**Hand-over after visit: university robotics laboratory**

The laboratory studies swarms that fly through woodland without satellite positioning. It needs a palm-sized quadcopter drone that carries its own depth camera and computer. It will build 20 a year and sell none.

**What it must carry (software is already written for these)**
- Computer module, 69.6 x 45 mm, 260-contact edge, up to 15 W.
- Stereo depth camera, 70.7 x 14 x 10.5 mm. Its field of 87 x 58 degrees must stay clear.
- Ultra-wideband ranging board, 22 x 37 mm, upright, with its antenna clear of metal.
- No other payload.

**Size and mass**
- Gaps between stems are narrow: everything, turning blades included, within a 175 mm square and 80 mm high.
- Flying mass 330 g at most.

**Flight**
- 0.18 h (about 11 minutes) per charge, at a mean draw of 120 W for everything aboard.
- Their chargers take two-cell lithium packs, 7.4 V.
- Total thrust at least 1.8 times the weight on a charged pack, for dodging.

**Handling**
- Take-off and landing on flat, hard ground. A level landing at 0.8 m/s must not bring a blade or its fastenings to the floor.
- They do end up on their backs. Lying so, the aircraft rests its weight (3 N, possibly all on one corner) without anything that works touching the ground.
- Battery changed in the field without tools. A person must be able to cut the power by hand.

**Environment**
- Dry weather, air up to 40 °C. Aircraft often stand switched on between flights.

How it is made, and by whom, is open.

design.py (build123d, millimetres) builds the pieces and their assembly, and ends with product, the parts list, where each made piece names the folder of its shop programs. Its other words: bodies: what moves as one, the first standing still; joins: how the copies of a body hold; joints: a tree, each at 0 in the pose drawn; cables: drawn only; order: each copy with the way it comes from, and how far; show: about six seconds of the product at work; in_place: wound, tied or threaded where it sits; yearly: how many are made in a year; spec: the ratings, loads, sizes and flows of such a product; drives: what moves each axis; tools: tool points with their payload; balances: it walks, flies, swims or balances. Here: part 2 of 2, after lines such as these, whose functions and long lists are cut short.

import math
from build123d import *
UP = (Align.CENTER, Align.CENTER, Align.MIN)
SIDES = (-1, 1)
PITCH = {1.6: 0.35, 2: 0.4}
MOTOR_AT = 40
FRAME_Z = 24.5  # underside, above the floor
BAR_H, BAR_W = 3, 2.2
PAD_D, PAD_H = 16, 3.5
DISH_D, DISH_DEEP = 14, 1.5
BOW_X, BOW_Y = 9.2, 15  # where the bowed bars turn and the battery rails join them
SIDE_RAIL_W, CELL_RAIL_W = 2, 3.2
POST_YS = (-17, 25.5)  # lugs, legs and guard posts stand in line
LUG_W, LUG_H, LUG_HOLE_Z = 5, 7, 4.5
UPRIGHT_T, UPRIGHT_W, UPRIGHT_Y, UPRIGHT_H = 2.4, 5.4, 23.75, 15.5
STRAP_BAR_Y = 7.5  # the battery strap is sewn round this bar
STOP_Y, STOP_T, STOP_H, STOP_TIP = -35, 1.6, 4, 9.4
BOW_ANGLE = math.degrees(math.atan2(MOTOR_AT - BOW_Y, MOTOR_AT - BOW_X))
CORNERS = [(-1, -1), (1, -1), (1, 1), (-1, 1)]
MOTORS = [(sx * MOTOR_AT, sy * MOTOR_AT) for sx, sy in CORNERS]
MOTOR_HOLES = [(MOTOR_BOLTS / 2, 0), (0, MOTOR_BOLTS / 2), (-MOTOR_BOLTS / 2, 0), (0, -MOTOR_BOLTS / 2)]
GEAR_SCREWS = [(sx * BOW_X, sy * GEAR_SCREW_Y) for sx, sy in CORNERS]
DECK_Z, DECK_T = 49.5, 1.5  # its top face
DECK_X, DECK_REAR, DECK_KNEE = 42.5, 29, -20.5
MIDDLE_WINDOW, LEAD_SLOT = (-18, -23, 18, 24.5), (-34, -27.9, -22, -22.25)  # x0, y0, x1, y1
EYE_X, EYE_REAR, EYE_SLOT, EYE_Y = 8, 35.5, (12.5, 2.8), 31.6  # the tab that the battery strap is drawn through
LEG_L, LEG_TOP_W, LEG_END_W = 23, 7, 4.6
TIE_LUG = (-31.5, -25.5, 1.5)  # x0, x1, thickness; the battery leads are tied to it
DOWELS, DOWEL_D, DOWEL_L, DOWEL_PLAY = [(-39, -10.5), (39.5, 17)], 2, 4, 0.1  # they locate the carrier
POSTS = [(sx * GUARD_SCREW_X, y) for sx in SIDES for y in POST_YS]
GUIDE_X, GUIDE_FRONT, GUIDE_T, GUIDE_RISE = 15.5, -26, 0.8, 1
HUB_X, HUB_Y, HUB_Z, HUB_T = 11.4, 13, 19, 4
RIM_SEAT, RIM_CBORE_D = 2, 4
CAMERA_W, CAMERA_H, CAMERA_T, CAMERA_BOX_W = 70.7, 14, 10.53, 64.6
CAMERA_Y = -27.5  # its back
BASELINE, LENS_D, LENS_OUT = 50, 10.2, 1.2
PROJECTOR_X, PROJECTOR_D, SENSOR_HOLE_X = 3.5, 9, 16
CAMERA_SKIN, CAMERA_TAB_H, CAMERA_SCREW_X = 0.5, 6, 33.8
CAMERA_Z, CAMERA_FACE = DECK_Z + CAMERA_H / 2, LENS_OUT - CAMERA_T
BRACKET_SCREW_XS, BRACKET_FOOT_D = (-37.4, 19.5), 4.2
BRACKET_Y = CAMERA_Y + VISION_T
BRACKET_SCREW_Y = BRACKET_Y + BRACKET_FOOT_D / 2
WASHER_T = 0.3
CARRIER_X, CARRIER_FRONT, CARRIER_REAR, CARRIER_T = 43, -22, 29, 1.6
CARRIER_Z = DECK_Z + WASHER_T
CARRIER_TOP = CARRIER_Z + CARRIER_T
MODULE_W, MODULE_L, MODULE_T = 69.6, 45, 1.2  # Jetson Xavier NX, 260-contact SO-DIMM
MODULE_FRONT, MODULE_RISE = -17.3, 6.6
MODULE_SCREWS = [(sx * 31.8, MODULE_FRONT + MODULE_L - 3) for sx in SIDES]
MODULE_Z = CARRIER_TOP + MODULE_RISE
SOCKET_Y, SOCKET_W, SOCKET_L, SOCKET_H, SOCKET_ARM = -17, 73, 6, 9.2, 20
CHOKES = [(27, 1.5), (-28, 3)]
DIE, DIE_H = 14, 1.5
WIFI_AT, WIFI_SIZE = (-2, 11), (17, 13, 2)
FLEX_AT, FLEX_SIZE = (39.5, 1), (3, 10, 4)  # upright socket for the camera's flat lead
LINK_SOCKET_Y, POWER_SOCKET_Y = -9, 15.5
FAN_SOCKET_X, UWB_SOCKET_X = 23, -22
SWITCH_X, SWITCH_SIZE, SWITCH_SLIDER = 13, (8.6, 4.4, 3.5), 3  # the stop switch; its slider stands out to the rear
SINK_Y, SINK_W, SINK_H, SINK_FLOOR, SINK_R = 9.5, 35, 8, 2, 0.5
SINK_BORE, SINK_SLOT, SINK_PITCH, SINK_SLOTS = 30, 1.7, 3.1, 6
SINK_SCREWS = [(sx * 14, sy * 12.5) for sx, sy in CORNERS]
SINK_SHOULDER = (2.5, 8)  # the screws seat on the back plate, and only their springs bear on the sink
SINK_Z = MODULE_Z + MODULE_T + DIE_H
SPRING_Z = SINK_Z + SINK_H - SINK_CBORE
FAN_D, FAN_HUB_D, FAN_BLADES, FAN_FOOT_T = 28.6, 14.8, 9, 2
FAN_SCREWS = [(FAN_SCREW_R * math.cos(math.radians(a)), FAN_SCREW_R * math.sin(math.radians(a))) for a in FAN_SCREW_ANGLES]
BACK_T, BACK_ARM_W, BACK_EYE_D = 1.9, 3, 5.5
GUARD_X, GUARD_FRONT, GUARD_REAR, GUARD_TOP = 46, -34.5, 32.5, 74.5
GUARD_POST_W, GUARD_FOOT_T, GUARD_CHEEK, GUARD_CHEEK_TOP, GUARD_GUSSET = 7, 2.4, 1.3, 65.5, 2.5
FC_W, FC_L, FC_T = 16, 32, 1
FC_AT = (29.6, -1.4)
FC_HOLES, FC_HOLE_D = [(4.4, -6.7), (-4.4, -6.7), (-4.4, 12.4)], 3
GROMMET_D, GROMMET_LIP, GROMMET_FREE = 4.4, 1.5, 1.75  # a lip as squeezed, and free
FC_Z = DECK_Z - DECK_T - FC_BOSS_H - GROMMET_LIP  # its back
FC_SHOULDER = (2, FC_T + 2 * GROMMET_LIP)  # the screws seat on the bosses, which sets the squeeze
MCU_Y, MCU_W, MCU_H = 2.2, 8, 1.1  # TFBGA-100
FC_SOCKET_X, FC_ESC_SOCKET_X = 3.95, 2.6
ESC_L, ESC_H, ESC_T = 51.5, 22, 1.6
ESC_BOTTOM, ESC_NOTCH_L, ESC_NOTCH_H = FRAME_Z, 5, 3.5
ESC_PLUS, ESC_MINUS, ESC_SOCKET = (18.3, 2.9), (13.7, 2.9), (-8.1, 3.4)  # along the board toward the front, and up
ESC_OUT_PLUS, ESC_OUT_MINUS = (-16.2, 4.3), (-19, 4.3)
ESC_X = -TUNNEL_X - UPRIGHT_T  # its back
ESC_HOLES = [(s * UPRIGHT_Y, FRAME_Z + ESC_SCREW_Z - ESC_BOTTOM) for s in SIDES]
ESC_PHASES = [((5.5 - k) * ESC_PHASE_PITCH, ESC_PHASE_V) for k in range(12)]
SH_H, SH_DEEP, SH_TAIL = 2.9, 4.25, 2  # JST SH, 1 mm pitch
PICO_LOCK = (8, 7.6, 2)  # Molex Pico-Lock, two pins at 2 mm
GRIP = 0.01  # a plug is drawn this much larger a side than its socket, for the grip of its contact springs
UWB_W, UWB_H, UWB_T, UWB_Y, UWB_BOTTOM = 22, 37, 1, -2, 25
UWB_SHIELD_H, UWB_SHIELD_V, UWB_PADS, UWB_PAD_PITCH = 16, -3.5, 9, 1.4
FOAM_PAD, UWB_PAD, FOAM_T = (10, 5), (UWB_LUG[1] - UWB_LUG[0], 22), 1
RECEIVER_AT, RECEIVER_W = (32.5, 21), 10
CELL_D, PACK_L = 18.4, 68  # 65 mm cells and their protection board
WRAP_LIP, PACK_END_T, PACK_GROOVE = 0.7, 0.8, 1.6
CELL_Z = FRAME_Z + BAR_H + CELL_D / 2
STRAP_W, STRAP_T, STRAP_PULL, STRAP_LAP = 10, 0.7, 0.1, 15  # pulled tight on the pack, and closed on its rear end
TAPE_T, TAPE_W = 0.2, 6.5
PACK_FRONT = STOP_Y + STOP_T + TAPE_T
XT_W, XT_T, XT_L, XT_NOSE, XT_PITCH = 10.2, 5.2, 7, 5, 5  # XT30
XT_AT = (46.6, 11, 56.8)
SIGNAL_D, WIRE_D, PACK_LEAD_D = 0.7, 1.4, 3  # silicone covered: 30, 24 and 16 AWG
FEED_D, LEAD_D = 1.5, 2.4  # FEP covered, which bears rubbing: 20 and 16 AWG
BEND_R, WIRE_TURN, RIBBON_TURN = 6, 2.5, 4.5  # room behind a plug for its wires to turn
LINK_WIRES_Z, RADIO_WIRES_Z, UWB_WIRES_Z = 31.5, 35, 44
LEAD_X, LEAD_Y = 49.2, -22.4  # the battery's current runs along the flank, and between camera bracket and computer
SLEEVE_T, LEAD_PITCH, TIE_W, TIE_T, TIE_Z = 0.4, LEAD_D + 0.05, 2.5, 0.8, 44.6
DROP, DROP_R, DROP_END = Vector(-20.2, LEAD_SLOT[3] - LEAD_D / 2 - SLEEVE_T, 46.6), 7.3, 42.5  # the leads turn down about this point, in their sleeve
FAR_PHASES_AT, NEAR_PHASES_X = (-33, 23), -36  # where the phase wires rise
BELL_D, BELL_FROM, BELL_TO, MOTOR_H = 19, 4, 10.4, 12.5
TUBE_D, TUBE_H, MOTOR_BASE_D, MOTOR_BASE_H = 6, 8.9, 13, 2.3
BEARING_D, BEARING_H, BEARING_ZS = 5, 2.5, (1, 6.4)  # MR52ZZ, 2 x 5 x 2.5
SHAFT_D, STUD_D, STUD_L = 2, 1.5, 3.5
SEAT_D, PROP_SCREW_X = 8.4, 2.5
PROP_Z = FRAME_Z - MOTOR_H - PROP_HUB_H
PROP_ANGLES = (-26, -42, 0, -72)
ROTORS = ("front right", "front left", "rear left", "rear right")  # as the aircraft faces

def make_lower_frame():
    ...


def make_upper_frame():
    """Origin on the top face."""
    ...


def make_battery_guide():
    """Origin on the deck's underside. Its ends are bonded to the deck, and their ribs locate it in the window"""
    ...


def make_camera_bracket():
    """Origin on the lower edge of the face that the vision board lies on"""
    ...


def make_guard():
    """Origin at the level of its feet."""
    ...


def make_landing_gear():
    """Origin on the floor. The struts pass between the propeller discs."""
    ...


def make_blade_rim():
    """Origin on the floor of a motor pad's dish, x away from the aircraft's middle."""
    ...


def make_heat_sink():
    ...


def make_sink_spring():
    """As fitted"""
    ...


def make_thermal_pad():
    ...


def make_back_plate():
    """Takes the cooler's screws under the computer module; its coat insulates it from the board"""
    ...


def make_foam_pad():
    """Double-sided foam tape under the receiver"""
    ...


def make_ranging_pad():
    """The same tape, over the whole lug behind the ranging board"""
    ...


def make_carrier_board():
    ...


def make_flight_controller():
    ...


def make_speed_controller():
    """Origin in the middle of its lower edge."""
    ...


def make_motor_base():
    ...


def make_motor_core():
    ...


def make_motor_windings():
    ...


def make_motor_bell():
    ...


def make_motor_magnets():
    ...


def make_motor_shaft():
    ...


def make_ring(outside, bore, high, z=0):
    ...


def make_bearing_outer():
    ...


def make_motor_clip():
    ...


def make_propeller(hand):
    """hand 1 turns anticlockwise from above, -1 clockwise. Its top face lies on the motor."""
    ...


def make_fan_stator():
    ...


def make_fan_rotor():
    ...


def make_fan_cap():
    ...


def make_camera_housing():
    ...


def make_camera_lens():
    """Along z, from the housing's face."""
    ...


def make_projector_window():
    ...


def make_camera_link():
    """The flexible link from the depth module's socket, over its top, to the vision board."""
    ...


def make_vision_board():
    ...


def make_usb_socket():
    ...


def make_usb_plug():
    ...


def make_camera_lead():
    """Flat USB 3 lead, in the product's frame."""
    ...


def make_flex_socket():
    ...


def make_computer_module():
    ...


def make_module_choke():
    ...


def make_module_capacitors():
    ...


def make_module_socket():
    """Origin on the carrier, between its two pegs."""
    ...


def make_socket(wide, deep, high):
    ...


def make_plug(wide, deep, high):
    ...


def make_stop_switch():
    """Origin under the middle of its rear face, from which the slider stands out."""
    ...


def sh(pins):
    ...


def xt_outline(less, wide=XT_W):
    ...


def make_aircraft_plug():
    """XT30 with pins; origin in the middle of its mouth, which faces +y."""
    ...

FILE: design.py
def make_battery_plug():
    outside, inside = Plane.XZ * xt_outline(0), Plane.XZ * xt_outline(0.7 - GRIP)
    with BuildPart() as plug:
        extrude(outside, XT_L - 2, dir=(0, 1, 0))
        extrude(inside, XT_NOSE, dir=(0, -1, 0))
        with Locations(*[(0, y, s * XT_T / 2) for y in (1.2, 2.5, 3.8) for s in SIDES]):
            Box(5, 0.5, 0.6, mode=Mode.SUBTRACT)  # grip
    return plug.part


def pack_outline(less):
    with BuildSketch() as outline:
        with GridLocations(CELL_D, 0, 2, 1):
            Circle(CELL_D / 2 - less)
        Rectangle(CELL_D, CELL_D - 2 * PACK_GROOVE - 2 * less)  # the wrap between the cells
    return Plane.XZ * outline.sketch


def make_battery():
    """Origin in the middle of its front end."""
    outline, opening = pack_outline(0), pack_outline(WRAP_LIP)
    with BuildPart() as pack:
        extrude(outline, PACK_L, dir=(0, 1, 0))
        chamfer(pack.edges().group_by(Axis.Y)[0] + pack.edges().group_by(Axis.Y)[-1], 0.3)
        for y in (0, PACK_L - PACK_END_T):
            extrude(Pos(Y=y) * opening, PACK_END_T, dir=(0, 1, 0), mode=Mode.SUBTRACT)
    return pack.part


def make_battery_end():
    """Glass-epoxy plate over the cells' ends where the wrap is open; it spreads the load of the stop and the strap."""
    opening = pack_outline(WRAP_LIP)
    with BuildPart() as end:
        extrude(opening, PACK_END_T, dir=(0, 1, 0))
    return end.part


def make_band(outline, thick, wide):
    """Tape or webbing round an outline that lies in the x-z plane."""
    with BuildPart() as band:
        with BuildSketch(Plane.XZ):
            add(offset(outline, thick, mode=Mode.PRIVATE))
            add(outline, mode=Mode.SUBTRACT)
        extrude(amount=wide / 2, both=True)
    return band.part


def make_battery_strap():
    """Sewn round its bar, it runs back under the pack, up its rear end, through the deck's eye and down onto itself"""
    t, bar, rear = STRAP_T / 2, FRAME_Z + BAR_H, PACK_FRONT + PACK_L - STRAP_PULL
    under, shoulder, eye = bar + TAPE_T + t, CELL_Z + CELL_D / 2 - 1, EYE_Y + EYE_SLOT[1] / 2
    with BuildPart() as strap:
        with BuildSketch(Plane.YZ):
            with BuildLine():
                FilletPolyline((STRAP_BAR_Y, under), (rear + t, under), (rear + t, shoulder + t), (eye - t, DECK_Z - DECK_T - t), (eye - t, DECK_Z + t),
                               (EYE_REAR + t, DECK_Z + t), (EYE_REAR + t, shoulder - STRAP_LAP), radius=1.1 * t)
                offset(amount=t)
            make_face()
            with Locations((STRAP_BAR_Y, FRAME_Z + BAR_H / 2)):
                RectangleRounded(BAR_W + 2 * STRAP_T, BAR_H + 2 * STRAP_T, STRAP_T)
                Rectangle(BAR_W, BAR_H, mode=Mode.SUBTRACT)
        extrude(amount=STRAP_W / 2, both=True)
    return strap.part


def make_lead_sleeve():
    """Heat-shrink round both leads where they turn down through the deck; origin in the middle of their bend"""
    with BuildSketch() as section:
        with Locations((-DROP_R - LEAD_PITCH / 2, 0)):
            SlotCenterToCenter(LEAD_PITCH, LEAD_D + 2 * SLEEVE_T)
            SlotCenterToCenter(LEAD_PITCH, LEAD_D, mode=Mode.SUBTRACT)
    with BuildPart() as sleeve:
        revolve(section.sketch, Axis.Y, 90)
        extrude(section.sketch, DROP.Z - DROP_END, dir=(0, 0, -1))
    return sleeve.part


def make_lead_tie():
    """Round the sleeve and the deck's lug; origin at its own level, on the aircraft's axis"""
    (x0, x1, thick), r = TIE_LUG, LEAD_D / 2 + SLEEVE_T
    near, far, back = DROP.X - DROP_R, DROP.X - DROP_R - LEAD_PITCH, LEAD_SLOT[3] + thick
    with BuildSketch() as held:
        with Locations(((near + far) / 2, DROP.Y)):
            SlotCenterToCenter(LEAD_PITCH, 2 * r)
        with Locations((x0, DROP.Y)):
            Rectangle(x1 - x0, back - DROP.Y, align=(Align.MIN, Align.MIN))
    with BuildPart() as tie:
        with BuildSketch():
            offset(held.sketch, TIE_T)
            add(held.sketch, mode=Mode.SUBTRACT)
        extrude(amount=TIE_W / 2, both=True)
        with Locations(((x0 + x1) / 2, back, 0)):
            Box(4, 3.2, 4, align=(Align.CENTER, Align.MIN, Align.CENTER))  # its lock
    return tie.part


def make_bar_tape():
    """Round a bowed bar and the three wires under it."""
    with BuildSketch() as outline:
        Polygon((-1.5 * WIRE_D, -WIRE_D), (1.5 * WIRE_D, -WIRE_D), (1.5 * WIRE_D, -0.2), (BAR_W / 2, BAR_H), (-BAR_W / 2, BAR_H), (-1.5 * WIRE_D, -0.2), align=None)
        fillet(outline.vertices().group_by(Axis.Y)[0], WIRE_D / 2)
    return make_band(outline.sketch, TAPE_T, TAPE_W)


def make_stop_tape():
    return make_band(Rectangle(STOP_T, STOP_H), TAPE_T, 7.4)


def make_lead_tape():
    """Binds the two leads to the back of the plug; origin as for the plug."""
    skins = [(xt_outline(less), xt_outline(less, 5.6), mode) for less, mode in ((-2 * TAPE_T, Mode.ADD), (0, Mode.SUBTRACT))]
    with BuildPart() as tape:
        for wide, narrow, mode in skins:
            back = Plane.XZ.offset(XT_L + 0.3) * wide
            extrude(back, 1.5, dir=(0, 1, 0), mode=mode)
            loft([back, Plane.XZ.offset(XT_L + TAPE_W) * Pos(1.5, -2.9) * narrow], mode=mode)
    return tape.part


def make_grommet():
    with BuildPart() as grommet:
        with Locations((0, 0, -GROMMET_FREE), (0, 0, FC_T)):
            Cylinder(GROMMET_D / 2, GROMMET_FREE, align=UP)
        Cylinder(FC_HOLE_D / 2, FC_T, align=UP)
        Hole(2 / 2)
    return grommet.part


def make_chip(length, wide, high):
    with BuildPart() as chip:
        Box(length, wide, high, align=UP)
    return chip.part


def make_chip_sink():
    with BuildPart() as sink:
        Box(13, 12, 3.5, align=UP)
        with Locations((0, 0, 1)):
            with GridLocations(1.75, 0, 7, 1):
                Box(1, 12, 3, align=UP, mode=Mode.SUBTRACT)
    return sink.part


def make_receiver():
    with BuildPart() as receiver:
        Box(RECEIVER_W, RECEIVER_W, 0.8, align=UP)
        with Locations((1, -1.5, 0.8)):
            Box(4, 4, 0.9, align=UP)
        with Locations((0, 3.5, 0.8)):
            Box(5.2, 2, 1.2, align=UP)  # ceramic antenna
    return receiver.part


def make_ranging_board():
    with BuildPart() as board:
        Box(UWB_W, UWB_H, UWB_T, align=UP)
        with Locations((0, UWB_SHIELD_V)):
            with GridLocations(UWB_W, UWB_PAD_PITCH, 2, UWB_PADS):
                Hole(0.4)  # castellated pads
        with Locations((0, UWB_H / 2 - 3, UWB_T)):
            Box(8, 5, 1, align=UP)  # ceramic antenna
    return board.part


def make_ranging_shield():
    with BuildPart() as shield:
        with Locations((0, UWB_SHIELD_V, UWB_T)):
            Box(UWB_W - 3, UWB_SHIELD_H, 2.4, align=UP)
        chamfer(shield.edges().group_by(Axis.Z)[-1], 0.3)
    return shield.part


# Bought: fasteners
def make_screw(d, length, head):
    """head: "cap" (ISO 4762), "button" (ISO 7380), "countersunk" (ISO 10642) or "slotted"."""
    r, tip = d / 2, 0.6 * PITCH[d]
    wide, high, key = {"cap": ({1.6: 3, 2: 3.8}[d], d, 1.5), "button": (3.5, 1.3, 1.3), "countersunk": (4.48, 0, 1.3), "slotted": (2.5, 0.9, 0)}[head]
    with BuildPart() as screw:
        with BuildSketch(Plane.XZ):
            with BuildLine():
                neck = (r, r - wide / 2) if head == "countersunk" else (r, 0)
                Polyline((wide / 2, 0), neck, (r, tip - length), (r - tip, -length), (0, -length), (0, high))
                if head == "button":
                    Line((0, high), (0.9, high))
                    RadiusArc((0.9, high), (wide / 2, 0.2), 1.5)
                    Line((wide / 2, 0.2), (wide / 2, 0))
                elif high:
                    Polyline((0, high), (wide / 2 - 0.15, high), (wide / 2, high - 0.15), (wide / 2, 0))
                else:
                    Line((0, 0), (wide / 2, 0))
            make_face()
        revolve(axis=Axis.Z)
        with BuildSketch(Plane.XY.offset(high)):
            RegularPolygon(key / 2, 6, major_radius=False) if key else Rectangle(wide + 1, 0.4)
        extrude(amount=-0.9 if key else -0.45, mode=Mode.SUBTRACT)
    return screw.part


def make_shoulder_screw(d, length, shoulder_d, shoulder_l):
    """Origin in the middle of the shoulder's face, where the thread begins."""
    r, tip, wide, high = d / 2, 0.6 * PITCH[d], 4, 1.6
    with BuildPart() as screw:
        with BuildSketch(Plane.XZ):
            Polygon((0, -length), (r - tip, -length), (r, tip - length), (r, 0), (shoulder_d / 2, 0), (shoulder_d / 2, shoulder_l), (wide / 2, shoulder_l),
                    (wide / 2, shoulder_l + high - 0.15), (wide / 2 - 0.15, shoulder_l + high), (0, shoulder_l + high), align=None)
        revolve(axis=Axis.Z)
        with BuildSketch(Plane.XY.offset(shoulder_l + high)):
            RegularPolygon(1.5 / 2, 6, major_radius=False)
        extrude(amount=-1, mode=Mode.SUBTRACT)
    return screw.part


def make_nut():
    """ISO 4032 M2."""
    with BuildPart() as nut:
        with BuildSketch():
            RegularPolygon(4 / 2, 6, major_radius=False)
        extrude(amount=1.6)
        with BuildSketch(Plane.XZ):
            Polygon((1, 0), (2, 0), (2.4, 0.3), (2.4, 1.3), (2, 1.6), (1, 1.6), align=None)
        revolve(axis=Axis.Z, mode=Mode.INTERSECT)
    return nut.part


def make_dowel():
    with BuildPart() as dowel:
        Cylinder(DOWEL_D / 2, DOWEL_L, align=UP)
        chamfer(dowel.edges().filter_by(GeomType.CIRCLE), 0.2)
    return dowel.part


def at(x, y, z, turn=0):
    return Location((x, y, z), (0, 0, turn))


OVER = Rot(180, 0, 0)
FORWARD = Rot(90, 0, 0)  # z to -y
STATORS = [at(x, y, FRAME_Z, 90 + 90 * k) * OVER for k, (x, y) in enumerate(MOTORS)]  # leads toward the middle
BELLS = [at(x, y, FRAME_Z, a) * OVER for (x, y), a in zip(MOTORS, PROP_ANGLES)]
PROPS = [at(x, y, PROP_Z, a) for (x, y), a in zip(MOTORS, PROP_ANGLES)]
LEGS = [Location((0, y, FRAME_Z + LUG_HOLE_Z), (0, s * 90, 0)) for s in SIDES for y in POST_YS]  # z outward
CAMERA = at(0, CAMERA_Y, CAMERA_Z)
FAN = at(0, SINK_Y, SINK_Z + SINK_FLOOR)
FC = Location((*FC_AT, FC_Z), (0, 180, 0))
ESC = Location(Plane((ESC_X, 0, ESC_BOTTOM), (0, -1, 0), (-1, 0, 0)))
UWB = Location(Plane((-DECK_X - FOAM_T, UWB_Y, UWB_BOTTOM + UWB_H / 2), (0, -1, 0), (-1, 0, 0)))
RECEIVER = at(*RECEIVER_AT, DECK_Z - DECK_T - FOAM_T) * OVER
ANTENNA = Location(Plane((-GUARD_X + 2.8, POST_YS[1] + GUARD_POST_W / 2, CARRIER_TOP + 6.5), (0, 0, 1), (0, 1, 0)))
FC_LINK, FC_RADIO = (FC * at(s * FC_SOCKET_X, 0.7 - FC_L / 2, FC_T) for s in SIDES)
FC_MOTORS = FC * at(FC_ESC_SOCKET_X, FC_L / 2 - 0.7, FC_T, 180)
ESC_SIGNALS = ESC * Location((ESC_SOCKET[0], ESC_SOCKET[1] - SH_H / 2, ESC_T + SH_DEEP), (-90, 0, 0))
CARRIER_LINK = at(CARRIER_X - 0.7, LINK_SOCKET_Y, CARRIER_TOP, 90)
CARRIER_POWER = at(0.7 - CARRIER_X, POWER_SOCKET_Y, CARRIER_TOP, -90)
CARRIER_FAN, CARRIER_UWB = (at(x, CARRIER_REAR - 0.7, CARRIER_TOP, 180) for x in (FAN_SOCKET_X, UWB_SOCKET_X))
UWB_SOCKET = UWB * Location((UWB_W / 2 - 5, 2 - UWB_H / 2, UWB_T + SH_DEEP), (-90, 0, 0))
UWB_SERVICE = UWB * at(UWB_W / 2 - 5, 7, UWB_T)  # takes the programming lead
FOUR_PINS = [FC_LINK, FC_RADIO, CARRIER_LINK, CARRIER_UWB, UWB_SOCKET]
TAPE_X = 14.8
TAPE_Y = BOW_Y + (TAPE_X - BOW_X) * math.tan(math.radians(BOW_ANGLE))

if __name__ == "__main__":
    base, core, windings, bell, magnets, shaft = make_motor_base(), make_motor_core(), make_motor_windings(), make_motor_bell(), make_motor_magnets(), make_motor_shaft()
    outer_ring, inner_ring, thrust_washer, clip = make_bearing_outer(), make_ring(2.8, SHAFT_D, BEARING_H), make_ring(2.8, SHAFT_D, 0.3, 0.7), make_motor_clip()
    anticlockwise, clockwise = make_propeller(1), make_propeller(-1)
    rim, button6 = make_blade_rim(), make_screw(2, 6, "button")
    button4, button7, cap6, cap8, nut, dowel = make_screw(2, 4, "button"), make_screw(2, 7, "button"), make_screw(2, 6, "cap"), make_screw(2, 8, "cap"), make_nut(), make_dowel()
    sink_screw, sink_spring, grommet_screw = make_shoulder_screw(2, 2.5, *SINK_SHOULDER), make_sink_spring(), make_shoulder_screw(1.6, 3, *FC_SHOULDER)
    small4, small8, slotted, sunk = make_screw(1.6, 4, "cap"), make_screw(1.6, 8, "cap"), make_screw(1.6, 3.5, "slotted"), make_screw(2, 4, "countersunk")
    washer, small_washer, standoff, grommet = make_ring(5, 2.2, WASHER_T), make_ring(4, 1.7, WASHER_T), make_ring(4.4, 2, MODULE_RISE), make_grommet()
    lens, choke, capacitors, bar_tape, pack_end = make_camera_lens(), make_module_choke(), make_module_capacitors(), make_bar_tape(), make_battery_end()
    socket4, plug4, socket7, plug7 = make_socket(*sh(4)), make_plug(*sh(4)), make_socket(*sh(7)), make_plug(*sh(7))
    assembly = Compound(children=[
        at(0, 0, FRAME_Z) * make_lower_frame(),  # Lower frame-1
        at(0, 0, DECK_Z) * make_upper_frame(),  # Upper frame-1
        at(0, 0, CARRIER_TOP) * make_guard(),  # Guard-1
        at(0, 0, 0) * make_landing_gear(),  # Landing gear-1
        *[at(x, y, HUB_Z) * OVER * small8 for x, y in GEAR_SCREWS],  # Gear screw
        *[p * Pos(Z=DECK_X) * cap6 for p in LEGS],  # Leg screw
        *[p * Pos(Z=MOTOR_AT - SIDE_RAIL_W / 2) * OVER * nut for p in LEGS],  # Leg nut
        *[at(x, y, DECK_Z - DECK_T) * dowel for x, y in DOWELS],  # Carrier dowel
        at(0, 0, DECK_Z - DECK_T) * make_battery_guide(),  # Battery guide-1
        *[p * base for p in STATORS],  # Motor base
        *[p * core for p in STATORS],  # Motor core
        *[p * windings for p in STATORS],  # Motor windings
        *[p * Pos(Z=z) * outer_ring for p in STATORS for z in BEARING_ZS],  # Motor bearing
        *[p * Pos(Z=z) * inner_ring for p in BELLS for z in BEARING_ZS],  # Motor inner ring
        *[p * bell for p in BELLS],  # Motor bell
        *[p * magnets for p in BELLS],  # Motor magnets
        *[p * shaft for p in BELLS],  # Motor shaft
        *[p * thrust_washer for p in BELLS],  # Motor washer
        *[p * clip for p in BELLS],  # Motor clip
        *[at(x, y, FRAME_Z + PAD_H - DISH_DEEP, math.degrees(math.atan2(y, x))) * rim for x, y in MOTORS],  # Blade rim
        *[at(x + u, y + v, FRAME_Z + PAD_H - DISH_DEEP + RIM_SEAT) * button6 for x, y in MOTORS for u, v in MOTOR_HOLES],  # Motor screw
        *[p * anticlockwise for p in PROPS[0::2]],  # Propeller CCW
        *[p * clockwise for p in PROPS[1::2]],  # Propeller CW
        *[p * Pos(s * PROP_SCREW_X) * OVER * button7 for p in PROPS for s in SIDES],  # Propeller screw
        ESC * make_speed_controller(),  # Speed controller-1
        *[ESC * Pos(u, v, ESC_T) * small_washer for u, v in ESC_HOLES],  # Speed controller washer
        *[ESC * Pos(u, v, ESC_T + WASHER_T) * small4 for u, v in ESC_HOLES],  # Speed controller screw
        *[at(-2.5, s * BOW_Y, FRAME_Z, 90) * bar_tape for s in SIDES],  # Bar tape
        *[at(TAPE_X, s * TAPE_Y, FRAME_Z, 90 + s * BOW_ANGLE) * bar_tape for s in SIDES],  # Bar tape
        at(STOP_TIP + 3.7, STOP_Y + STOP_T / 2, FRAME_Z + UPRIGHT_H - STOP_H / 2, 90) * make_stop_tape(),  # Stop tape-1
        FC * make_flight_controller(),  # Flight controller-1
        FC * Pos(0, MCU_Y, FC_T) * make_chip(MCU_W, MCU_W, MCU_H),  # Flight processor-1
        FC * Pos(0, MCU_Y, FC_T + MCU_H) * make_chip_sink(),  # Processor sink-1
        *[FC * Pos(u, v) * grommet for u, v in FC_HOLES],  # Grommet
        *[FC * Pos(u, v, -GROMMET_LIP) * grommet_screw for u, v in FC_HOLES],  # Flight controller screw
        RECEIVER * Pos(Z=-FOAM_T) * make_foam_pad(),  # Foam pad-1
        RECEIVER * make_receiver(),  # Receiver-1
        UWB * Pos(0, DECK_Z - LEG_L / 2 - UWB_BOTTOM - UWB_H / 2, -FOAM_T) * make_ranging_pad(),  # Ranging pad-1
        UWB * make_ranging_board(),  # Ranging board-1
        UWB_SERVICE * socket4,  # Ranging service socket-1
        UWB * make_ranging_shield(),  # Ranging shield-1
        at(0, BRACKET_Y, DECK_Z) * make_camera_bracket(),  # Camera bracket-1
        *[at(x, BRACKET_SCREW_Y, DECK_Z - DECK_T) * OVER * small4 for x in BRACKET_SCREW_XS],  # Bracket screw
        CAMERA * make_camera_housing(),  # Camera housing-1
        *[CAMERA * Pos(s * BASELINE / 2, CAMERA_FACE) * FORWARD * lens for s in SIDES],  # Camera lens
        CAMERA * Pos(PROJECTOR_X, CAMERA_FACE) * FORWARD * make_ring(PROJECTOR_D, 6, 3.3, -3),  # Projector barrel-1
        CAMERA * Pos(PROJECTOR_X, CAMERA_FACE) * FORWARD * make_projector_window(),  # Projector window-1
        CAMERA * make_camera_link(),  # Camera link-1
        CAMERA * make_vision_board(),  # Vision board-1
        CAMERA * make_usb_socket(),  # USB socket-1
        CAMERA * make_usb_plug(),  # USB plug-1
        at(0, 0, 0) * make_camera_lead(),  # Camera lead-1
        *[CAMERA * Pos(s * CAMERA_SCREW_X, -CAMERA_SKIN) * FORWARD * slotted for s in SIDES],  # Camera screw
        *[at(x, y, DECK_Z) * washer for x, y in POSTS],  # Board washer
        at(0, 0, CARRIER_Z) * make_carrier_board(),  # Carrier board-1
        at(0, SOCKET_Y, CARRIER_TOP) * make_module_socket(),  # Module socket-1
        *[at(x, y, CARRIER_TOP) * standoff for x, y in MODULE_SCREWS],  # Module standoff
        at(*FLEX_AT, CARRIER_TOP) * make_flex_socket(),  # Flex socket-1
        at(*WIFI_AT, CARRIER_Z) * OVER * make_chip(*WIFI_SIZE),  # Wi-Fi module-1
        ANTENNA * make_chip(11, 5, 0.4),  # Wi-Fi antenna-1
        at(0, 0, MODULE_Z) * make_computer_module(),  # Computer module-1
        *[at(x, y, MODULE_Z + MODULE_T) * choke for x, y in CHOKES],  # Module choke
        *[at(x, y, MODULE_Z + MODULE_T, a) * capacitors for x, y, a in ((20.5, 9, 0), (24, 23, 90), (26, -7, 90), (-21, 4, 0))],  # Module capacitors
        *[at(x, y, MODULE_Z + MODULE_T) * button4 for x, y in MODULE_SCREWS],  # Module screw
        at(0, SINK_Y, MODULE_Z - BACK_T) * make_back_plate(),  # Back plate-1
        at(0, SINK_Y, SINK_Z - DIE_H) * make_thermal_pad(),  # Thermal pad-1
        at(0, SINK_Y, SINK_Z) * make_heat_sink(),  # Heat sink-1
        *[at(x, SINK_Y + y, SPRING_Z) * sink_spring for x, y in SINK_SCREWS],  # Sink spring
        *[at(x, SINK_Y + y, MODULE_Z) * sink_screw for x, y in SINK_SCREWS],  # Sink screw
        FAN * make_fan_stator(),  # Fan stator-1
        FAN * make_fan_rotor(),  # Fan rotor-1
        FAN * make_fan_cap(),  # Fan cap-1
        *[at(x, SINK_Y + y, SINK_Z + 0.06) * OVER * sunk for x, y in FAN_SCREWS],  # Fan screw
        *[at(x, y, CARRIER_TOP + GUARD_FOOT_T) * cap8 for x, y in POSTS],  # Guard screw
        *[p * socket4 for p in FOUR_PINS],  # Socket 4
        *[p * plug4 for p in FOUR_PINS],  # Plug 4
        *[p * socket7 for p in (FC_MOTORS, ESC_SIGNALS)],  # Socket 7
        *[p * plug7 for p in (FC_MOTORS, ESC_SIGNALS)],  # Plug 7
        CARRIER_FAN * make_socket(*sh(2)),  # Fan socket-1
        CARRIER_FAN * make_plug(*sh(2)),  # Fan plug-1
        CARRIER_POWER * make_socket(*PICO_LOCK),  # Power socket-1
        CARRIER_POWER * make_plug(*PICO_LOCK),  # Power plug-1
        at(SWITCH_X, CARRIER_REAR, CARRIER_TOP) * make_stop_switch(),  # Stop switch-1
        at(0, PACK_FRONT, CELL_Z) * make_battery(),  # Battery-1
        *[at(0, PACK_FRONT + y, CELL_Z) * pack_end for y in (0, PACK_L - PACK_END_T)],  # Battery end
        at(0, 0, 0) * make_battery_strap(),  # Battery strap-1
        at(*DROP) * make_lead_sleeve(),  # Lead sleeve-1
        at(0, 0, TIE_Z) * make_lead_tie(),  # Lead tie-1
        at(*XT_AT) * make_aircraft_plug(),  # Aircraft plug-1
        at(*XT_AT) * make_battery_plug(),  # Battery plug-1
        at(*XT_AT) * make_lead_tape(),  # Lead tape-1
    ])


INSULATION = {"black": "black rubber", "red": "#d8281c plastic", "yellow": "#e0b820 plastic", "white": "white plastic", "grey": "grey plastic"}


def copies(name, *numbers):
    return [f"{name}-{n}" for n in numbers]


def all_of(name, count):
    return copies(name, *range(1, count + 1))


def stator_of(k):
    return [f"Motor {p}-{k}" for p in ("base", "core", "windings")] + copies("Motor bearing", 2 * k - 1, 2 * k)


def rotor_of(k):
    return [f"Motor {p}-{k}" for p in ("bell", "magnets", "shaft", "washer", "clip")] + copies("Motor inner ring", 2 * k - 1, 2 * k)


def propeller_of(k):
    return f"Propeller {'CCW' if k % 2 else 'CW'}-{(k + 1) // 2}"


def thread(male, d, start, end):
    return {"male": male, "d": d, "pitch": PITCH[d], "from": list(start), "to": list(end)}


def unit(name, material, finish, grams, **more):
    return {"bought": name, "material": material, "finish": finish, "grams": grams, **more}


def button(length):
    return unit(f"button head socket screw M2 x {length}, stainless", "stainless steel 304", "stainless steel", 0.06 + 0.02 * length, threads=[thread(True, 2, (0, 0, 0), (0, 0, -length))])


def put(names, way, travel):
    return {"put": [names] if isinstance(names, str) else names, "from": list(way), "travel": travel}


def ways_of(corners):
    return [(b - a).normalized() for a, b in zip(corners, corners[1:])]


def lead(d, colour, *corners, bends=None):
    """A cable on the frame: straight runs, and at each corner the widest bend that they have room for, up to BEND_R or 3.1 d, whichever is more, or the radius that bends gives for its number."""
    p = [Vector(q) for q in corners]
    ways = ways_of(p)
    halves = [0, *(math.radians(u.get_angle(v)) / 2 for u, v in zip(ways, ways[1:])), 0]
    room = [0.99 * (b - a).length / max(math.tan(g) + math.tan(h), 1e-3) for a, b, g, h in zip(p, p[1:], halves, halves[1:])]
    marks = [(p[0], ways[0])]
    radii = [(bends or {}).get(k) or min(max(BEND_R, 3.1 * d), *pair) for k, pair in enumerate(zip(room, room[1:]), 1)]
    for q, u, v, half, r in zip(p[1:], ways, ways[1:], halves[1:], radii):
        if half > 0.01:
            run, rise = r * math.tan(half), r / math.cos(half) - r
            marks += [(q - u * run, u), (q + (v - u).normalized() * rise, (u + v).normalized()), (q + v * run, v)]
    marks = [(q, w) for (q, w), after in zip(marks, [*(q for q, _ in marks[1:]), p[-1]]) if q is p[0] or (after - q).length > 0.5] + [(p[-1], ways[-1])]
    return {"d": d, "finish": INSULATION[colour], "through": [["frame", [round(v, 2) for v in q], [round(v, 3) for v in w]] for q, w in marks]}


def beside(across, *corners):
    """The corners of a wire that runs beside others; across is how far aside it sets out."""
    p = [Vector(q) for q in corners]
    ways, found = ways_of(p), [p[0] + across]
    for q, u, v in zip(p[1:], ways, ways[1:]):
        mitre = across - u * (across.dot(u + v) / u.dot(u + v))
        across = mitre - v * mitre.dot(v)
        found.append(q + mitre)
    return [*found, p[-1] + across]


def spot(place, x, y, z):
    return (place * Pos(x, y, z)).position


def tail(place, across=0, high=SH_H / 2):
    """Where a wire leaves its plug."""
    return spot(place, across, -SH_TAIL, high)


def from_plug(place, pin, *corners):
    return beside(place.x_axis.direction * pin, tail(place), *corners)


def hole(place):
    """A wire's hole in the speed controller."""
    return spot(ESC, *place, ESC_T)


def phase_wires():
    wires, z, slope = [], FRAME_Z - WIRE_D / 2, math.radians(BOW_ANGLE)
    for sx, sy in CORNERS:
        inward = Vector(-sx * math.cos(slope), -sy * math.sin(slope))
        start, outward = Vector(sx * MOTOR_AT, sy * MOTOR_AT, z) + inward * (MOTOR_BASE_D / 2 - 0.2), Vector(-sx * math.sin(slope), sy * math.cos(slope))
        for n in (-1, 0, 1):
            column = 1 - n if sx > 0 else 4 - n
            end = hole(ESC_PHASES[column if sy < 0 else 11 - column])
            if sx > 0:  # under the bowed bar, then up beside the speed controller
                x, y = FAR_PHASES_AT
                way = beside(outward * n * WIRE_D, start, (BOW_X, sy * BOW_Y, z), (-BOW_X, sy * BOW_Y, z), (-BOW_X - (y - BOW_Y) / math.tan(slope), sy * y, z), (x, sy * y, z))
                way += [(x, way[-1].Y, end.Z - 7 + 0.6 * n), (x, end.Y, end.Z)]
            else:
                x, turn = NEAR_PHASES_X + n * WIRE_D, start + inward * 3.2
                way = [*beside(outward * n * WIRE_D, start, turn, (turn.X, sy * 27.2, z)), (x, sy * 27.2, end.Z), (x, end.Y, end.Z)]
            wires.append(lead(WIRE_D, "black", *way, end))
    return wires


def power_wires():
    x, y, z = XT_AT
    rear, wires = PACK_FRONT + PACK_L, []
    for k, (colour, pad, supply) in enumerate((("red", ESC_PLUS, ESC_OUT_PLUS), ("black", ESC_MINUS, ESC_OUT_MINUS))):
        side, aside = SIDES[k], k * (PACK_LEAD_D + 0.1)
        pin, flank = x + side * XT_PITCH / 2, GUARD_X + 3.6 + aside
        wires.append(lead(PACK_LEAD_D, colour, (CELL_D - 0.6, rear, CELL_Z + 1.5 - aside), (flank, rear + 2, DECK_Z + 2 - aside), (flank, y + 12, z), (pin, y + XT_L - 2, z)))
        step, radius, end = k * LEAD_PITCH, DROP_R + k * LEAD_PITCH, hole(pad)
        low, high, drop = DECK_Z + 1.7 + step, DROP.Z + radius, DROP.X - radius
        way = [(pin, y - XT_L, z), (LEAD_X, -6 - k, low), (LEAD_X, LEAD_Y - 2, low), (35, LEAD_Y, low + 1.9), (24, LEAD_Y, high), (-6, LEAD_Y, high), (-16, DROP.Y, high), (drop, DROP.Y, high)]
        foot = [(drop, DROP.Y, end.Z + 1.2)] if k == 0 else [(drop, DROP.Y, end.Z + 7), (drop - 0.6, end.Y - 3.5, end.Z)]
        wires.append(lead(LEAD_D, colour, *way, *foot, end, bends={len(way) - 1: radius}))  # round the guard's post, behind the camera and down through the deck
        start, end = hole(supply), tail(CARRIER_POWER, -side, PICO_LOCK[2] / 2)
        wires.append(lead(FEED_D, colour, start, (end.X - 5, start.Y, start.Z), end + (-5, 0, 0), end))
    return wires


def signal_wires():
    wires, colours = [], ("red", "black", "yellow", "white")
    for k, colour in enumerate(colours):
        pin = k - 1.5
        (x, y, z), end, level = tail(FC_LINK), tail(CARRIER_LINK), LINK_WIRES_Z
        wires.append(lead(SIGNAL_D, colour, *from_plug(FC_LINK, pin, (x, y - RIBBON_TURN, z), (x, y - RIBBON_TURN, level), (x, end.Y, level), (end.X + WIRE_TURN, end.Y, level),
                                                       end + (WIRE_TURN, 0, 0), end)))
        (x, y, z), end, level = tail(FC_RADIO), spot(RECEIVER, 0, 0.7 - RECEIVER_W / 2, 0.8), RADIO_WIRES_Z  # under the flight controller and its screws
        wires.append(lead(SIGNAL_D, colour, *from_plug(FC_RADIO, pin, (x, y - WIRE_TURN, z), (x, y - WIRE_TURN, level), (x, y + 2, level), (end.X, y + 8, level), (end.X, end.Y, level), end)))
        (x, y, z), end, level = tail(UWB_SOCKET), tail(CARRIER_UWB), UWB_WIRES_Z
        out, flank, rear = x - WIRE_TURN, -DECK_X - 2, end.Y + RIBBON_TURN
        wires.append(lead(SIGNAL_D, "black", *from_plug(UWB_SOCKET, pin, (out, y, z), (out, y, level), (out, y + 7, level), (flank, 13, level), (flank, rear, level), (flank, rear, end.Z),
                                                        (end.X, rear, end.Z), end)))
    (x, y, z), end, over = tail(FC_MOTORS), tail(ESC_SIGNALS), DECK_Z - DECK_T - GUIDE_RISE + 0.4
    rear, drop = y + 5.6, NEAR_PHASES_X - 2.6
    slant = [(u, rear - (x - u) / 7, level) for u, level in ((x, z), (20.4, z), (17.9, over), (12, over))]
    for k, colour in enumerate(("white",) * 4 + ("yellow", *colours[:2])):  # over the battery guide, with half a twist so that pin 1 meets pin 1
        pin = k - 3
        near = from_plug(FC_MOTORS, pin, *slant, (-14, end.Y, over), (-24.5, end.Y, over))
        far = from_plug(ESC_SIGNALS, pin, (drop, end.Y, end.Z), (drop, end.Y, over - 3), (-35, end.Y, over - 3))
        wires.append(lead(0.6, colour, *near, (-29.7, end.Y, over - 1.5 + pin), *far[::-1]))
    slot = SINK_Y + 2.5 * SINK_PITCH
    for colour, pin in (("red", -0.5), ("black", 0.5)):
        z, end = SINK_Z + SINK_FLOOR + 1.2 - 0.8 * pin, tail(CARRIER_FAN, pin)
        wires.append(lead(SIGNAL_D, colour, (6.2, SINK_Y + 3.5, z), (10.5, slot, z), (end.X, slot, z), (end.X, end.Y + WIRE_TURN, 61.5), end + (0, WIRE_TURN, 0), end))
    x, y, z, end = WIFI_AT[0] - 2, WIFI_AT[1] + WIFI_SIZE[1] / 2, DECK_Z - DECK_T - 0.45, spot(ANTENNA, -1, 0, 0.4)
    wires.append(lead(0.8, "grey", (x, y, z + 0.7), (x, y + 4, z), (end.X + 6, y + 4, z), (end.X + 6, end.Y + WIRE_TURN, z), (end.X, end.Y + WIRE_TURN, z), end + (0, WIRE_TURN, 0), end))
    return wires


MOTOR = "brushless outrunner motor 1404, 6000 KV, 7.4 V 10 A peak, shaft 1.5"
FAN_UNIT = "frameless fan 29 x 6 with brushless motor and three brass inserts, 5 V 0.1 A"
DEPTH = "stereo depth module RealSense D430, 70.7 x 14 x 10.53"
VISION = "vision processor board D4 with USB-C socket, 5 V 0.7 A"
USB_LEAD = "flat USB 3 lead, USB-C to 12-way flex, 50 mm"
COMPUTER = "computer module Jetson Xavier NX 8 GB, 5 V 15 W"
PACK = "lithium-ion battery pack 2S1P 18650, 7.4 V 3000 mAh, 30 A, 55 A for 10 s, with protection that opens at 60 A, thermistor and 16 AWG leads"
RANGING = "ultra-wideband ranging module DW1000, 5 V 0.2 A"
SEMS = "socket cap screw M1.6 x 4 with captive washer 4 x 0.3, stainless"
ABOVE, BELOW, FRONT, REAR, LEFT, RIGHT = (0, 0, 1), (0, 0, -1), (0, -1, 0), (0, 1, 0), (1, 0, 0), (-1, 0, 0)
SPIN = (1, -1, 1, -1)

product = {
    "name": "Swarm micro quadcopter",
    "yearly": 20,
    "pieces": {
        "Lower frame": {"folder": "lower_frame", "material": "aluminium 7075-T6", "finish": "aluminium"},
        "Upper frame": {"folder": "upper_frame", "material": "aluminium 7075-T6", "finish": "aluminium"},
        "Camera bracket": {"folder": "camera_bracket", "material": "aluminium 7075-T6", "finish": "aluminium"},
        "Guard": {"folder": "guard", "material": "PETG", "finish": "#26272a plastic"},
        "Landing gear": {"folder": "landing_gear", "material": "PA12", "finish": "black plastic"},
        "Blade rim": {"folder": "blade_rim", "material": "PA12", "finish": "black plastic"},
        "Battery guide": {"folder": "battery_guide", "material": "PA12", "finish": "black plastic"},
        "Sink spring": {"folder": "sink_spring", "material": "spring steel", "finish": "blackened steel"},
        "Heat sink": {"folder": "heat_sink", "material": "aluminium 6061-T6", "finish": "black anodised"},
        "Thermal pad": {"folder": "thermal_pad", "material": "silicone", "finish": "#1b5a70 rubber"},
        "Back plate": {"folder": "back_plate", "material": "stainless steel 304", "finish": "black paint"},
        "Foam pad": {"folder": "foam_pad", "material": "foam", "finish": "dark grey rubber"},
        "Ranging pad": {"folder": "ranging_pad", "material": "foam", "finish": "dark grey rubber"},
        "Carrier board": {"folder": "carrier_board", "material": "FR4", "finish": "green"},
        "Flight controller": {"folder": "flight_controller", "material": "FR4", "finish": "black"},
        "Speed controller": {"folder": "speed_controller", "material": "FR4", "finish": "black"},
        "Motor base": unit(MOTOR, "aluminium 7075", "#6b665c paint", 0.8, threads=[thread(False, 2, (x, y, 0), (x, y, MOTOR_BASE_H)) for x, y in MOTOR_HOLES]),
        "Motor core": unit(MOTOR, "electrical steel", "dark grey paint", 2),
        "Motor windings": unit(MOTOR, "copper", "copper", 1.6),
        "Motor bearing": unit(MOTOR, "bearing steel", "steel", 0.14),
        "Motor inner ring": unit(MOTOR, "bearing steel", "steel", 0.05),
        "Motor bell": unit(MOTOR, "aluminium and steel", "#77715f paint", 2.5, threads=[thread(False, 2, (s * PROP_SCREW_X, 0, MOTOR_H), (s * PROP_SCREW_X, 0, BELL_TO - 0.4)) for s in SIDES]),

        "Motor magnets": unit(MOTOR, "neodymium", "nickel", 1.4),
        "Motor shaft": unit(MOTOR, "stainless steel 420", "steel", 0.3),
        "Motor washer": unit(MOTOR, "brass", "brass", 0.01),
        "Motor clip": unit(MOTOR, "spring steel", "steel", 0.02),
        "Propeller CCW": unit("propeller 76 mm, three blades, pitch 2 in, anticlockwise, T-mount 1.5", "PC", "#858782 plastic", 1.3),
        "Propeller CW": unit("propeller 76 mm, three blades, pitch 2 in, clockwise, T-mount 1.5", "PC", "#858782 plastic", 1.3),
        "Fan stator": unit(FAN_UNIT, "PBT", "black plastic", 2, threads=[thread(False, 2, (x, y, 0), (x, y, FAN_FOOT_T)) for x, y in FAN_SCREWS]),
        "Fan rotor": unit(FAN_UNIT, "PBT", "#2c2d31 plastic", 1.8),
        "Fan cap": unit(FAN_UNIT, "steel", "white paint", 0.4),
        "Camera housing": unit(DEPTH, "stainless steel", "#d9d7d0 paint", 12),
        "Camera lens": unit(DEPTH, "glass", "#1c1d20 plastic", 0.8),
        "Projector barrel": unit(DEPTH, "PC", "black plastic", 0.3),
        "Projector window": unit(DEPTH, "glass", "#37a08c plastic", 0.3),
        "Camera link": unit("flexible link, 50 ways, depth module to vision board", "polyimide", "black plastic", 0.6, flexible=True),
        "Vision board": unit(VISION, "FR4", "#2f6b35 plastic", 3.4),
        "USB socket": unit(VISION, "stainless steel", "nickel", 0.7),
        "USB plug": unit(USB_LEAD, "PC", "black plastic", 0.8),
        "Camera lead": unit(USB_LEAD, "polyimide", "#b8762a plastic", 0.3, flexible=True),
        "Computer module": unit(COMPUTER, "FR4", "#2a2b2c plastic", 21),
        "Module choke": unit(COMPUTER, "ferrite", "#8a857c paint", 0.6),
        "Module capacitors": unit(COMPUTER, "ceramic", "#c9b48f paint", 0.1),
        "Module socket": unit("SO-DIMM socket, 260 contacts, 9.2 high", "LCP", "#3a3d46 plastic", 4.5),
        "Module standoff": unit("solder-on standoff M2 x 6.6, tinned steel", "steel", "tin", 0.6, threads=[thread(False, 2, (0, 0, MODULE_RISE), (0, 0, 0))]),
        "Flex socket": unit("flex socket with locking slider, 12 ways at 0.5, upright", "LCP", "#d8d2bd plastic", 0.2),
        "Wi-Fi module": unit("Wi-Fi module, USB, 5 GHz, 3.3 V 0.4 A, solder-on", "FR4", "nickel", 1.2),
        "Wi-Fi antenna": unit("self-adhesive antenna 5 GHz, 11 x 5", "polyimide", "black plastic", 0.2),
        "Flight processor": unit("microcontroller STM32H743VIH6, 480 MHz, 3.3 V 0.6 W", "epoxy", "black plastic", 0.15),
        "Processor sink": unit("self-adhesive heat sink 13 x 12 x 3.5", "aluminium 6063", "aluminium", 0.9),
        "Receiver": unit("radio receiver 2.4 GHz with ceramic antenna, 5 V 0.1 A", "FR4", "#1f3326 plastic", 0.5),
        "Ranging board": unit(RANGING, "FR4", "#2f6b35 plastic", 3),
        "Ranging shield": unit(RANGING, "nickel silver", "nickel", 1.2),
        "Ranging service socket": unit(RANGING, "PA", "#e6e0c8 plastic", 0.1),
        "Socket 4": unit("socket JST SH, 4 pins, 1 A", "PA", "#e6e0c8 plastic", 0.1),
        "Plug 4": unit("plug JST SH, 4 pins, 1 A", "PBT", "white plastic", 0.05),
        "Socket 7": unit("socket JST SH, 7 pins, 1 A", "PA", "#e6e0c8 plastic", 0.16),
        "Plug 7": unit("plug JST SH, 7 pins, 1 A", "PBT", "white plastic", 0.08),
        "Fan socket": unit("socket JST SH, 2 pins, 1 A", "PA", "#e6e0c8 plastic", 0.07),
        "Fan plug": unit("plug JST SH, 2 pins, 1 A", "PBT", "white plastic", 0.03),
        "Power socket": unit("socket Molex Pico-Lock 2.0, 2 pins, 6.5 A", "PA", "#e6e0c8 plastic", 0.4),
        "Power plug": unit("plug Molex Pico-Lock 2.0, 2 pins, 6.5 A", "PBT", "white plastic", 0.2),
        "Stop switch": unit("slide switch, right-angle, solder-on, 0.5 A", "PBT", "#d8281c plastic", 0.5),
        "Battery": unit(PACK, "lithium cells", "#3f9f35 plastic", 97),
        "Battery end": unit(PACK, "FR4", "#232425 plastic", 0.8),
        "Battery plug": unit("connector XT30U-F, 20 A, 40 A peak", "PA", "#f2c200 plastic", 1),
        "Aircraft plug": unit("connector XT30U-M, 20 A, 40 A peak", "PA", "#f2c200 plastic", 0.9),
        "Battery strap": unit("hook-and-loop strap 10 x 85, with a sewn loop", "fabric", "black fabric", 0.5),
        "Lead sleeve": unit("heat-shrink sleeve 6/2, adhesive lined, 18 long", "polyolefin", "black rubber", 0.1, flexible=True),
        "Lead tie": unit("cable tie 2.5 wide, cut short", "PA", "black plastic", 0.1, flexible=True),
        "Bar tape": unit("adhesive cloth tape, 6.5 wide", "fabric", "#8a6540 fabric", 0.03),
        "Stop tape": unit("adhesive cloth tape, 7.4 wide", "fabric", "#8a6540 fabric", 0.03),
        "Lead tape": unit("adhesive cloth tape, 6.5 wide, two turns", "fabric", "#8a6540 fabric", 0.06),
        "Grommet": unit("damping grommet M2, 4.4 x 4.5, for a 3 mm hole", "silicone", "#4a5fb0 rubber", 0.05),
        # Every screw is locked in its thread: by a nylon patch where it bears on plastic or rubber, elsewhere by thread locker. Neither is drawn
        "Motor screw": button(6),
        "Module screw": button(4),
        "Leg screw": {"bought": "ISO4762 M2x6", "finish": "zinc steel"},
        "Leg nut": {"bought": "ISO4032 M2"},
        "Carrier dowel": {"bought": f"ISO2338 {DOWEL_D}x{DOWEL_L}"},
        "Speed controller washer": unit(SEMS, "stainless steel 304", "stainless steel", 0.02),
        "Board washer": {"bought": "NYLON M2"},
        "Gear screw": {"bought": "ISO4762 M1.6x8", "finish": "blackened steel"},
        "Speed controller screw": unit(SEMS, "stainless steel 304", "stainless steel", 0.13, threads=[thread(True, 1.6, (0, 0, 0), (0, 0, -4))]),
        "Bracket screw": {"bought": "ISO4762 M1.6x4"},
        "Propeller screw": {**button(7), "finish": "blackened steel"},
        "Flight controller screw": unit("shoulder screw 2 x 4, thread M1.6 x 3, stainless", "stainless steel 304", "stainless steel", 0.28, threads=[thread(True, 1.6, (0, 0, 0), (0, 0, -3))]),
        "Guard screw": {"bought": "ISO4762 M2x8", "finish": "blackened steel"},
        "Sink screw": unit("shoulder screw 2.5 x 8, thread M2 x 2.5", "steel", "blackened steel", 0.5, threads=[thread(True, 2, (0, 0, 0), (0, 0, -2.5))]),
        "Fan screw": {"bought": "ISO10642 M2x4"},
        "Camera screw": unit("spectacle screw M1.6 x 3.5, head 2.5, slotted, stainless", "stainless steel 304", "stainless steel", 0.074, threads=[thread(True, 1.6, (0, 0, 0), (0, 0, -3.5))]),
    },
    "bodies": {
        "frame": [],
        **{f"{name} rotor": [*rotor_of(k), propeller_of(k), *copies("Propeller screw", 2 * k - 1, 2 * k)] for k, name in enumerate(ROTORS, 1)},
        "fan": ["Fan rotor-1", "Fan cap-1"],
    },
    "joins": [
        *[[p, "Carrier board-1", "solder"] for p in ("Module socket-1", "Module standoff-1", "Module standoff-2", "Flex socket-1", "Wi-Fi module-1", "Socket 4-3", "Socket 4-4", "Fan socket-1", "Power socket-1", "Stop switch-1")],
        *[[p, "Flight controller-1", "solder"] for p in ("Flight processor-1", "Socket 4-1", "Socket 4-2", "Socket 7-1")],
        ["Socket 7-2", "Speed controller-1", "solder"],
        ["Socket 4-5", "Ranging board-1", "solder"],
        # Plugs hold by their contact springs and ribs, the Pico-Lock by its latch and the flat lead by its socket's slider; all come apart by hand
        *[[f"Plug 4-{k}", f"Socket 4-{k}", "press"] for k in range(1, 6)],
        *[[f"Plug 7-{k}", f"Socket 7-{k}", "press"] for k in (1, 2)],
        ["Fan plug-1", "Fan socket-1", "press"],
        ["Power plug-1", "Power socket-1", "press"],
        ["Battery plug-1", "Aircraft plug-1", "press"],  # the pair is carried by its four leads alone, and is pulled apart with both hands
        ["USB plug-1", "USB socket-1", "press"],
        ["Camera link-1", "Camera housing-1", "press"],
        ["Camera link-1", "Vision board-1", "press"],
        ["Camera lead-1", "Flex socket-1", "press"],
        ["Processor sink-1", "Flight processor-1", "glue"],
        ["Foam pad-1", "Upper frame-1", "glue"],
        ["Ranging pad-1", "Upper frame-1", "glue"],
        ["Battery guide-1", "Upper frame-1", "glue"],
        *[[washer, "Carrier board-1", "glue"] for washer in all_of("Board washer", 4)],
        *[[dowel, "Upper frame-1", "press"] for dowel in all_of("Carrier dowel", 2)],
        ["Receiver-1", "Foam pad-1", "glue"],
        ["Ranging board-1", "Ranging pad-1", "glue"],
        ["Wi-Fi antenna-1", "Guard-1", "glue"],
        *[[tape, "Lower frame-1", "glue"] for tape in (*all_of("Bar tape", 4), "Stop tape-1")],
        ["Lead tape-1", "Aircraft plug-1", "glue"],
        *[[end, "Battery-1", "glue"] for end in all_of("Battery end", 2)],
        ["Battery strap-1", "Lower frame-1", "tie"],
        ["Battery strap-1", "Upper frame-1", "tie"],  # drawn through the eye and closed by hook and loop, in the open behind the aircraft
        ["Lead tie-1", "Upper frame-1", "tie"],
        ["Lead tie-1", "Lead sleeve-1", "tie"],
    ],
    "joints": [
        *[{"name": name, "type": "hinge", "on": "frame", "moves": f"{name} rotor", "at": [x, y, FRAME_Z - MOTOR_H / 2], "axis": [0, 0, 1]} for name, (x, y) in zip(ROTORS, MOTORS)],
        {"name": "fan", "type": "hinge", "on": "frame", "moves": "fan", "at": [0, SINK_Y, SINK_Z + SINK_H / 2], "axis": [0, 0, 1]},
    ],
    # 6000 rpm a volt is 1.6 mN m an ampere: 5 A for good, 10 A at the peak, 33,000 rpm with the propeller on
    "drives": [
        *[{"joint": name, "by": [f"Motor core-{k}", f"Motor magnets-{k}"], "rated": 0.008, "peak": 0.015, "speed": 33000 * 6} for k, name in enumerate(ROTORS, 1)],
        {"joint": "fan", "by": ["Fan stator-1", "Fan rotor-1"], "rated": 0.0003, "peak": 0.0005, "speed": 6000 * 6},
    ],
    "tools": [{"on": "Camera housing-1", "at": [0, CAMERA_Y - CAMERA_T, CAMERA_Z], "payload_kg": 0}],
    "balances": True,
    # Rails
    #   7.4 V: battery, XT30 pair, 16 AWG leads, speed controller; 16 A mean. Four motors at 10 A and the carrier would ask 46 A, which the pack bears;
    #      the flight controller reads the speed controller's shunt, and holds the whole to the plug's 40 A and the rail above 4.8 V
    #   the carrier's feed, 27 W: 3.7 A, and 5.7 A at 4.8 V; a 7 A fuse on the speed controller, 20 AWG wires, Pico-Lock plug
    #   9 V, 2.9 A: the carrier's step-up converter, which works from 4.5 V, so that the rails below hold at full thrust on a spent pack; two diodes bridge it if it stops
    #   5 V, 4.4 A of 5: the carrier's step-down converter, for computer, camera, fan, ranging board and flight controller;
    #      a latch starts the computer once this rail is steady, and stops it when the computer asks
    #   3.3 V: a converter on the carrier for Wi-Fi, started by the computer's reset line; a regulator each on the flight controller and the speed controller
    #   1.8 V: a regulator on the carrier, for the computer's side of the level translator and for the fan's switch
    # Loads and signals
    #   four motors: three half bridges each on the speed controller, with gate drivers, three 24 AWG phase wires each; position from back EMF, no encoder or brake
    #   speed controller: four DShot lines, current, battery voltage behind 10 kilohms, and ground, to the flight controller, seven wires
    #   flight controller with its inertial sensor: 5 V and a serial link from the carrier, four wires; both of the carrier's links are translated to 3.3 V
    #   receiver: 5 V and a serial link from the flight controller, four wires; its kill command stops the motors, as does pulling the XT30
    #   stop switch on the carrier: breaks the flight controller's 5 V, and the speed controller stops the motors once its DShot lines are silent for 0.1 s;
    #      a kilohm in the serial link keeps the flight controller from running on that line
    #   depth camera: flexible link to the vision board, flat USB 3 lead to the carrier
    #   ranging board: 5 V and a serial link from the carrier; fan: switched 5 V from the carrier; Wi-Fi: coaxial lead to its antenna
    "cables": [*phase_wires(), *power_wires(), *signal_wires()],
    "order": [
        {"put": ["Lower frame-1"]},
        *[step for k in (1, 2, 3, 4) for step in (put(stator_of(k) + rotor_of(k), BELOW, 15), put(f"Blade rim-{k}", ABOVE, 25), put(copies("Motor screw", *range(4 * k - 3, 4 * k + 1)), ABOVE, 8))],
        {"group": "speed controller", "steps": [{"put": ["Speed controller-1"]}, put("Socket 7-2", RIGHT, 8)]},
        put("@speed controller", ABOVE, 25),
        *[put([f"Speed controller screw-{k}", f"Speed controller washer-{k}"], RIGHT, 8) for k in (1, 2)],
        {"put": [*all_of("Bar tape", 4), "Stop tape-1"], "in_place": "wound"},  # once the wires are soldered into the speed controller
        put("Landing gear-1", BELOW, 30),
        put(all_of("Gear screw", 4), BELOW, 10),
        {"group": "head", "steps": [
            {"put": ["Upper frame-1"]},
            put(all_of("Carrier dowel", 2), ABOVE, 6),
            put("Camera bracket-1", ABOVE, 12),
            put(all_of("Bracket screw", 2), BELOW, 8),
            {"group": "flight controller", "steps": [
                {"put": ["Flight controller-1"]},
                put(["Flight processor-1", "Socket 4-1", "Socket 4-2", "Socket 7-1"], BELOW, 6),
                put("Processor sink-1", BELOW, 6),
                put(all_of("Grommet", 3), ABOVE, 6),
            ]},
            put("@flight controller", BELOW, 25),
            put(all_of("Flight controller screw", 3), BELOW, 10),
            put("Foam pad-1", BELOW, 25),
            put("Receiver-1", BELOW, 25),
            put(["Vision board-1", "USB socket-1"], FRONT, 15),
            put(["Camera housing-1", *all_of("Camera lens", 2), "Projector barrel-1", "Projector window-1"], FRONT, 15),
            put(all_of("Camera screw", 2), FRONT, 14),
            put("Camera link-1", ABOVE, 10),  # it is folded over, and its rear end is pressed on from behind
            put("Battery guide-1", BELOW, 25),  # over the speed controller's seven wires
            {"group": "carrier", "steps": [
                {"put": ["Carrier board-1"]},
                put(["Module socket-1", *all_of("Module standoff", 2), "Flex socket-1", "Socket 4-3", "Socket 4-4", "Fan socket-1", "Power socket-1", "Stop switch-1"], ABOVE, 12),
                put(["Wi-Fi module-1", *all_of("Board washer", 4)], BELOW, 5),
                {"group": "computer", "steps": [
                    {"put": ["Computer module-1", *all_of("Module choke", 2), *all_of("Module capacitors", 4)]},
                    put("Thermal pad-1", ABOVE, 5),
                    {"group": "cooler", "steps": [
                        {"put": ["Heat sink-1"]},
                        put(["Fan stator-1", "Fan rotor-1", "Fan cap-1"], ABOVE, 10),
                        put(all_of("Fan screw", 3), BELOW, 6),
                    ]},
                    put("@cooler", ABOVE, 12),
                    put("Back plate-1", BELOW, 5),
                    put(all_of("Sink spring", 4), ABOVE, 8),
                    put(all_of("Sink screw", 4), ABOVE, 14),
                ]},
                put("@computer", REAR, 50),  # it goes into its socket tilted, and is pressed down until the arms latch
                put(all_of("Module screw", 2), ABOVE, 8),
            ]},
            put("@carrier", ABOVE, 25),
            put("USB plug-1", LEFT, 8),
            {"put": ["Camera lead-1"], "in_place": "threaded"},  # it comes on its plug, is bent round the module's socket and is locked in its own
            put("Guard-1", ABOVE, 25),
            put(all_of("Guard screw", 4), ABOVE, 22),
            put("Wi-Fi antenna-1", REAR, 6),
            put("Ranging pad-1", RIGHT, 6),
            {"group": "ranging", "steps": [{"put": ["Ranging board-1", "Ranging shield-1", "Ranging service socket-1"]}, put("Socket 4-5", RIGHT, 5)]},
            put("@ranging", RIGHT, 10),
            put(copies("Plug 4", 1, 2), FRONT, 3.5),
            put("Plug 4-3", LEFT, 6),
            put(["Plug 4-4", "Plug 7-1", "Fan plug-1"], REAR, 6),
            put("Plug 4-5", RIGHT, 6),
        ]},
        put("@head", ABOVE, 40),
        put(copies("Leg screw", 1, 2), RIGHT, 8),
        put(copies("Leg screw", 3, 4), LEFT, 8),
        put(copies("Leg nut", 1, 2), LEFT, 3),  # they lock the screws, which the tapped lugs already hold
        put(copies("Leg nut", 3, 4), RIGHT, 3),
        {"put": ["Lead sleeve-1"], "in_place": "threaded"},  # it comes up through the deck's slot on the leads
        {"put": ["Lead tie-1"], "in_place": "tied"},
        put("Plug 7-2", RIGHT, 4),
        put("Power plug-1", RIGHT, 10),
        put("Aircraft plug-1", LEFT, 15),  # soldered to its leads once these are threaded up through the deck
        {"put": ["Lead tape-1"], "in_place": "wound"},
        *[step for k in (1, 2, 3, 4) for step in (put(propeller_of(k), BELOW, 6), put(copies("Propeller screw", 2 * k - 1, 2 * k), BELOW, 9))],
        put(["Battery-1", *all_of("Battery end", 2)], REAR, 75),
        {"put": ["Battery strap-1"], "in_place": "threaded"},
        put("Battery plug-1", REAR, 5.5),
    ],
    "show": [
        {"move": {"fan": 720}, "seconds": 0.8, "steady": True},
        {"move": {"fan": 1800, **{name: 360 * way for name, way in zip(ROTORS, SPIN)}}, "seconds": 1.2, "steady": True},
        {"move": {"fan": 3600, **{name: 2880 * way for name, way in zip(ROTORS, SPIN)}}, "seconds": 2, "steady": True},
        {"move": {"fan": 5400, **{name: 5400 * way + 720 for name, way in zip(ROTORS, SPIN)}}, "seconds": 2, "steady": True},
    ],
    "spec": {"grams": 316, "volts": 7.4, "watts": 120, "run_hours": 0.18,
             "loads": [{"on": f"Motor base-{k}", "newtons": 1.8, "way": [0, 0, 1]} for k in (1, 2, 3, 4)]},  # full thrust
}
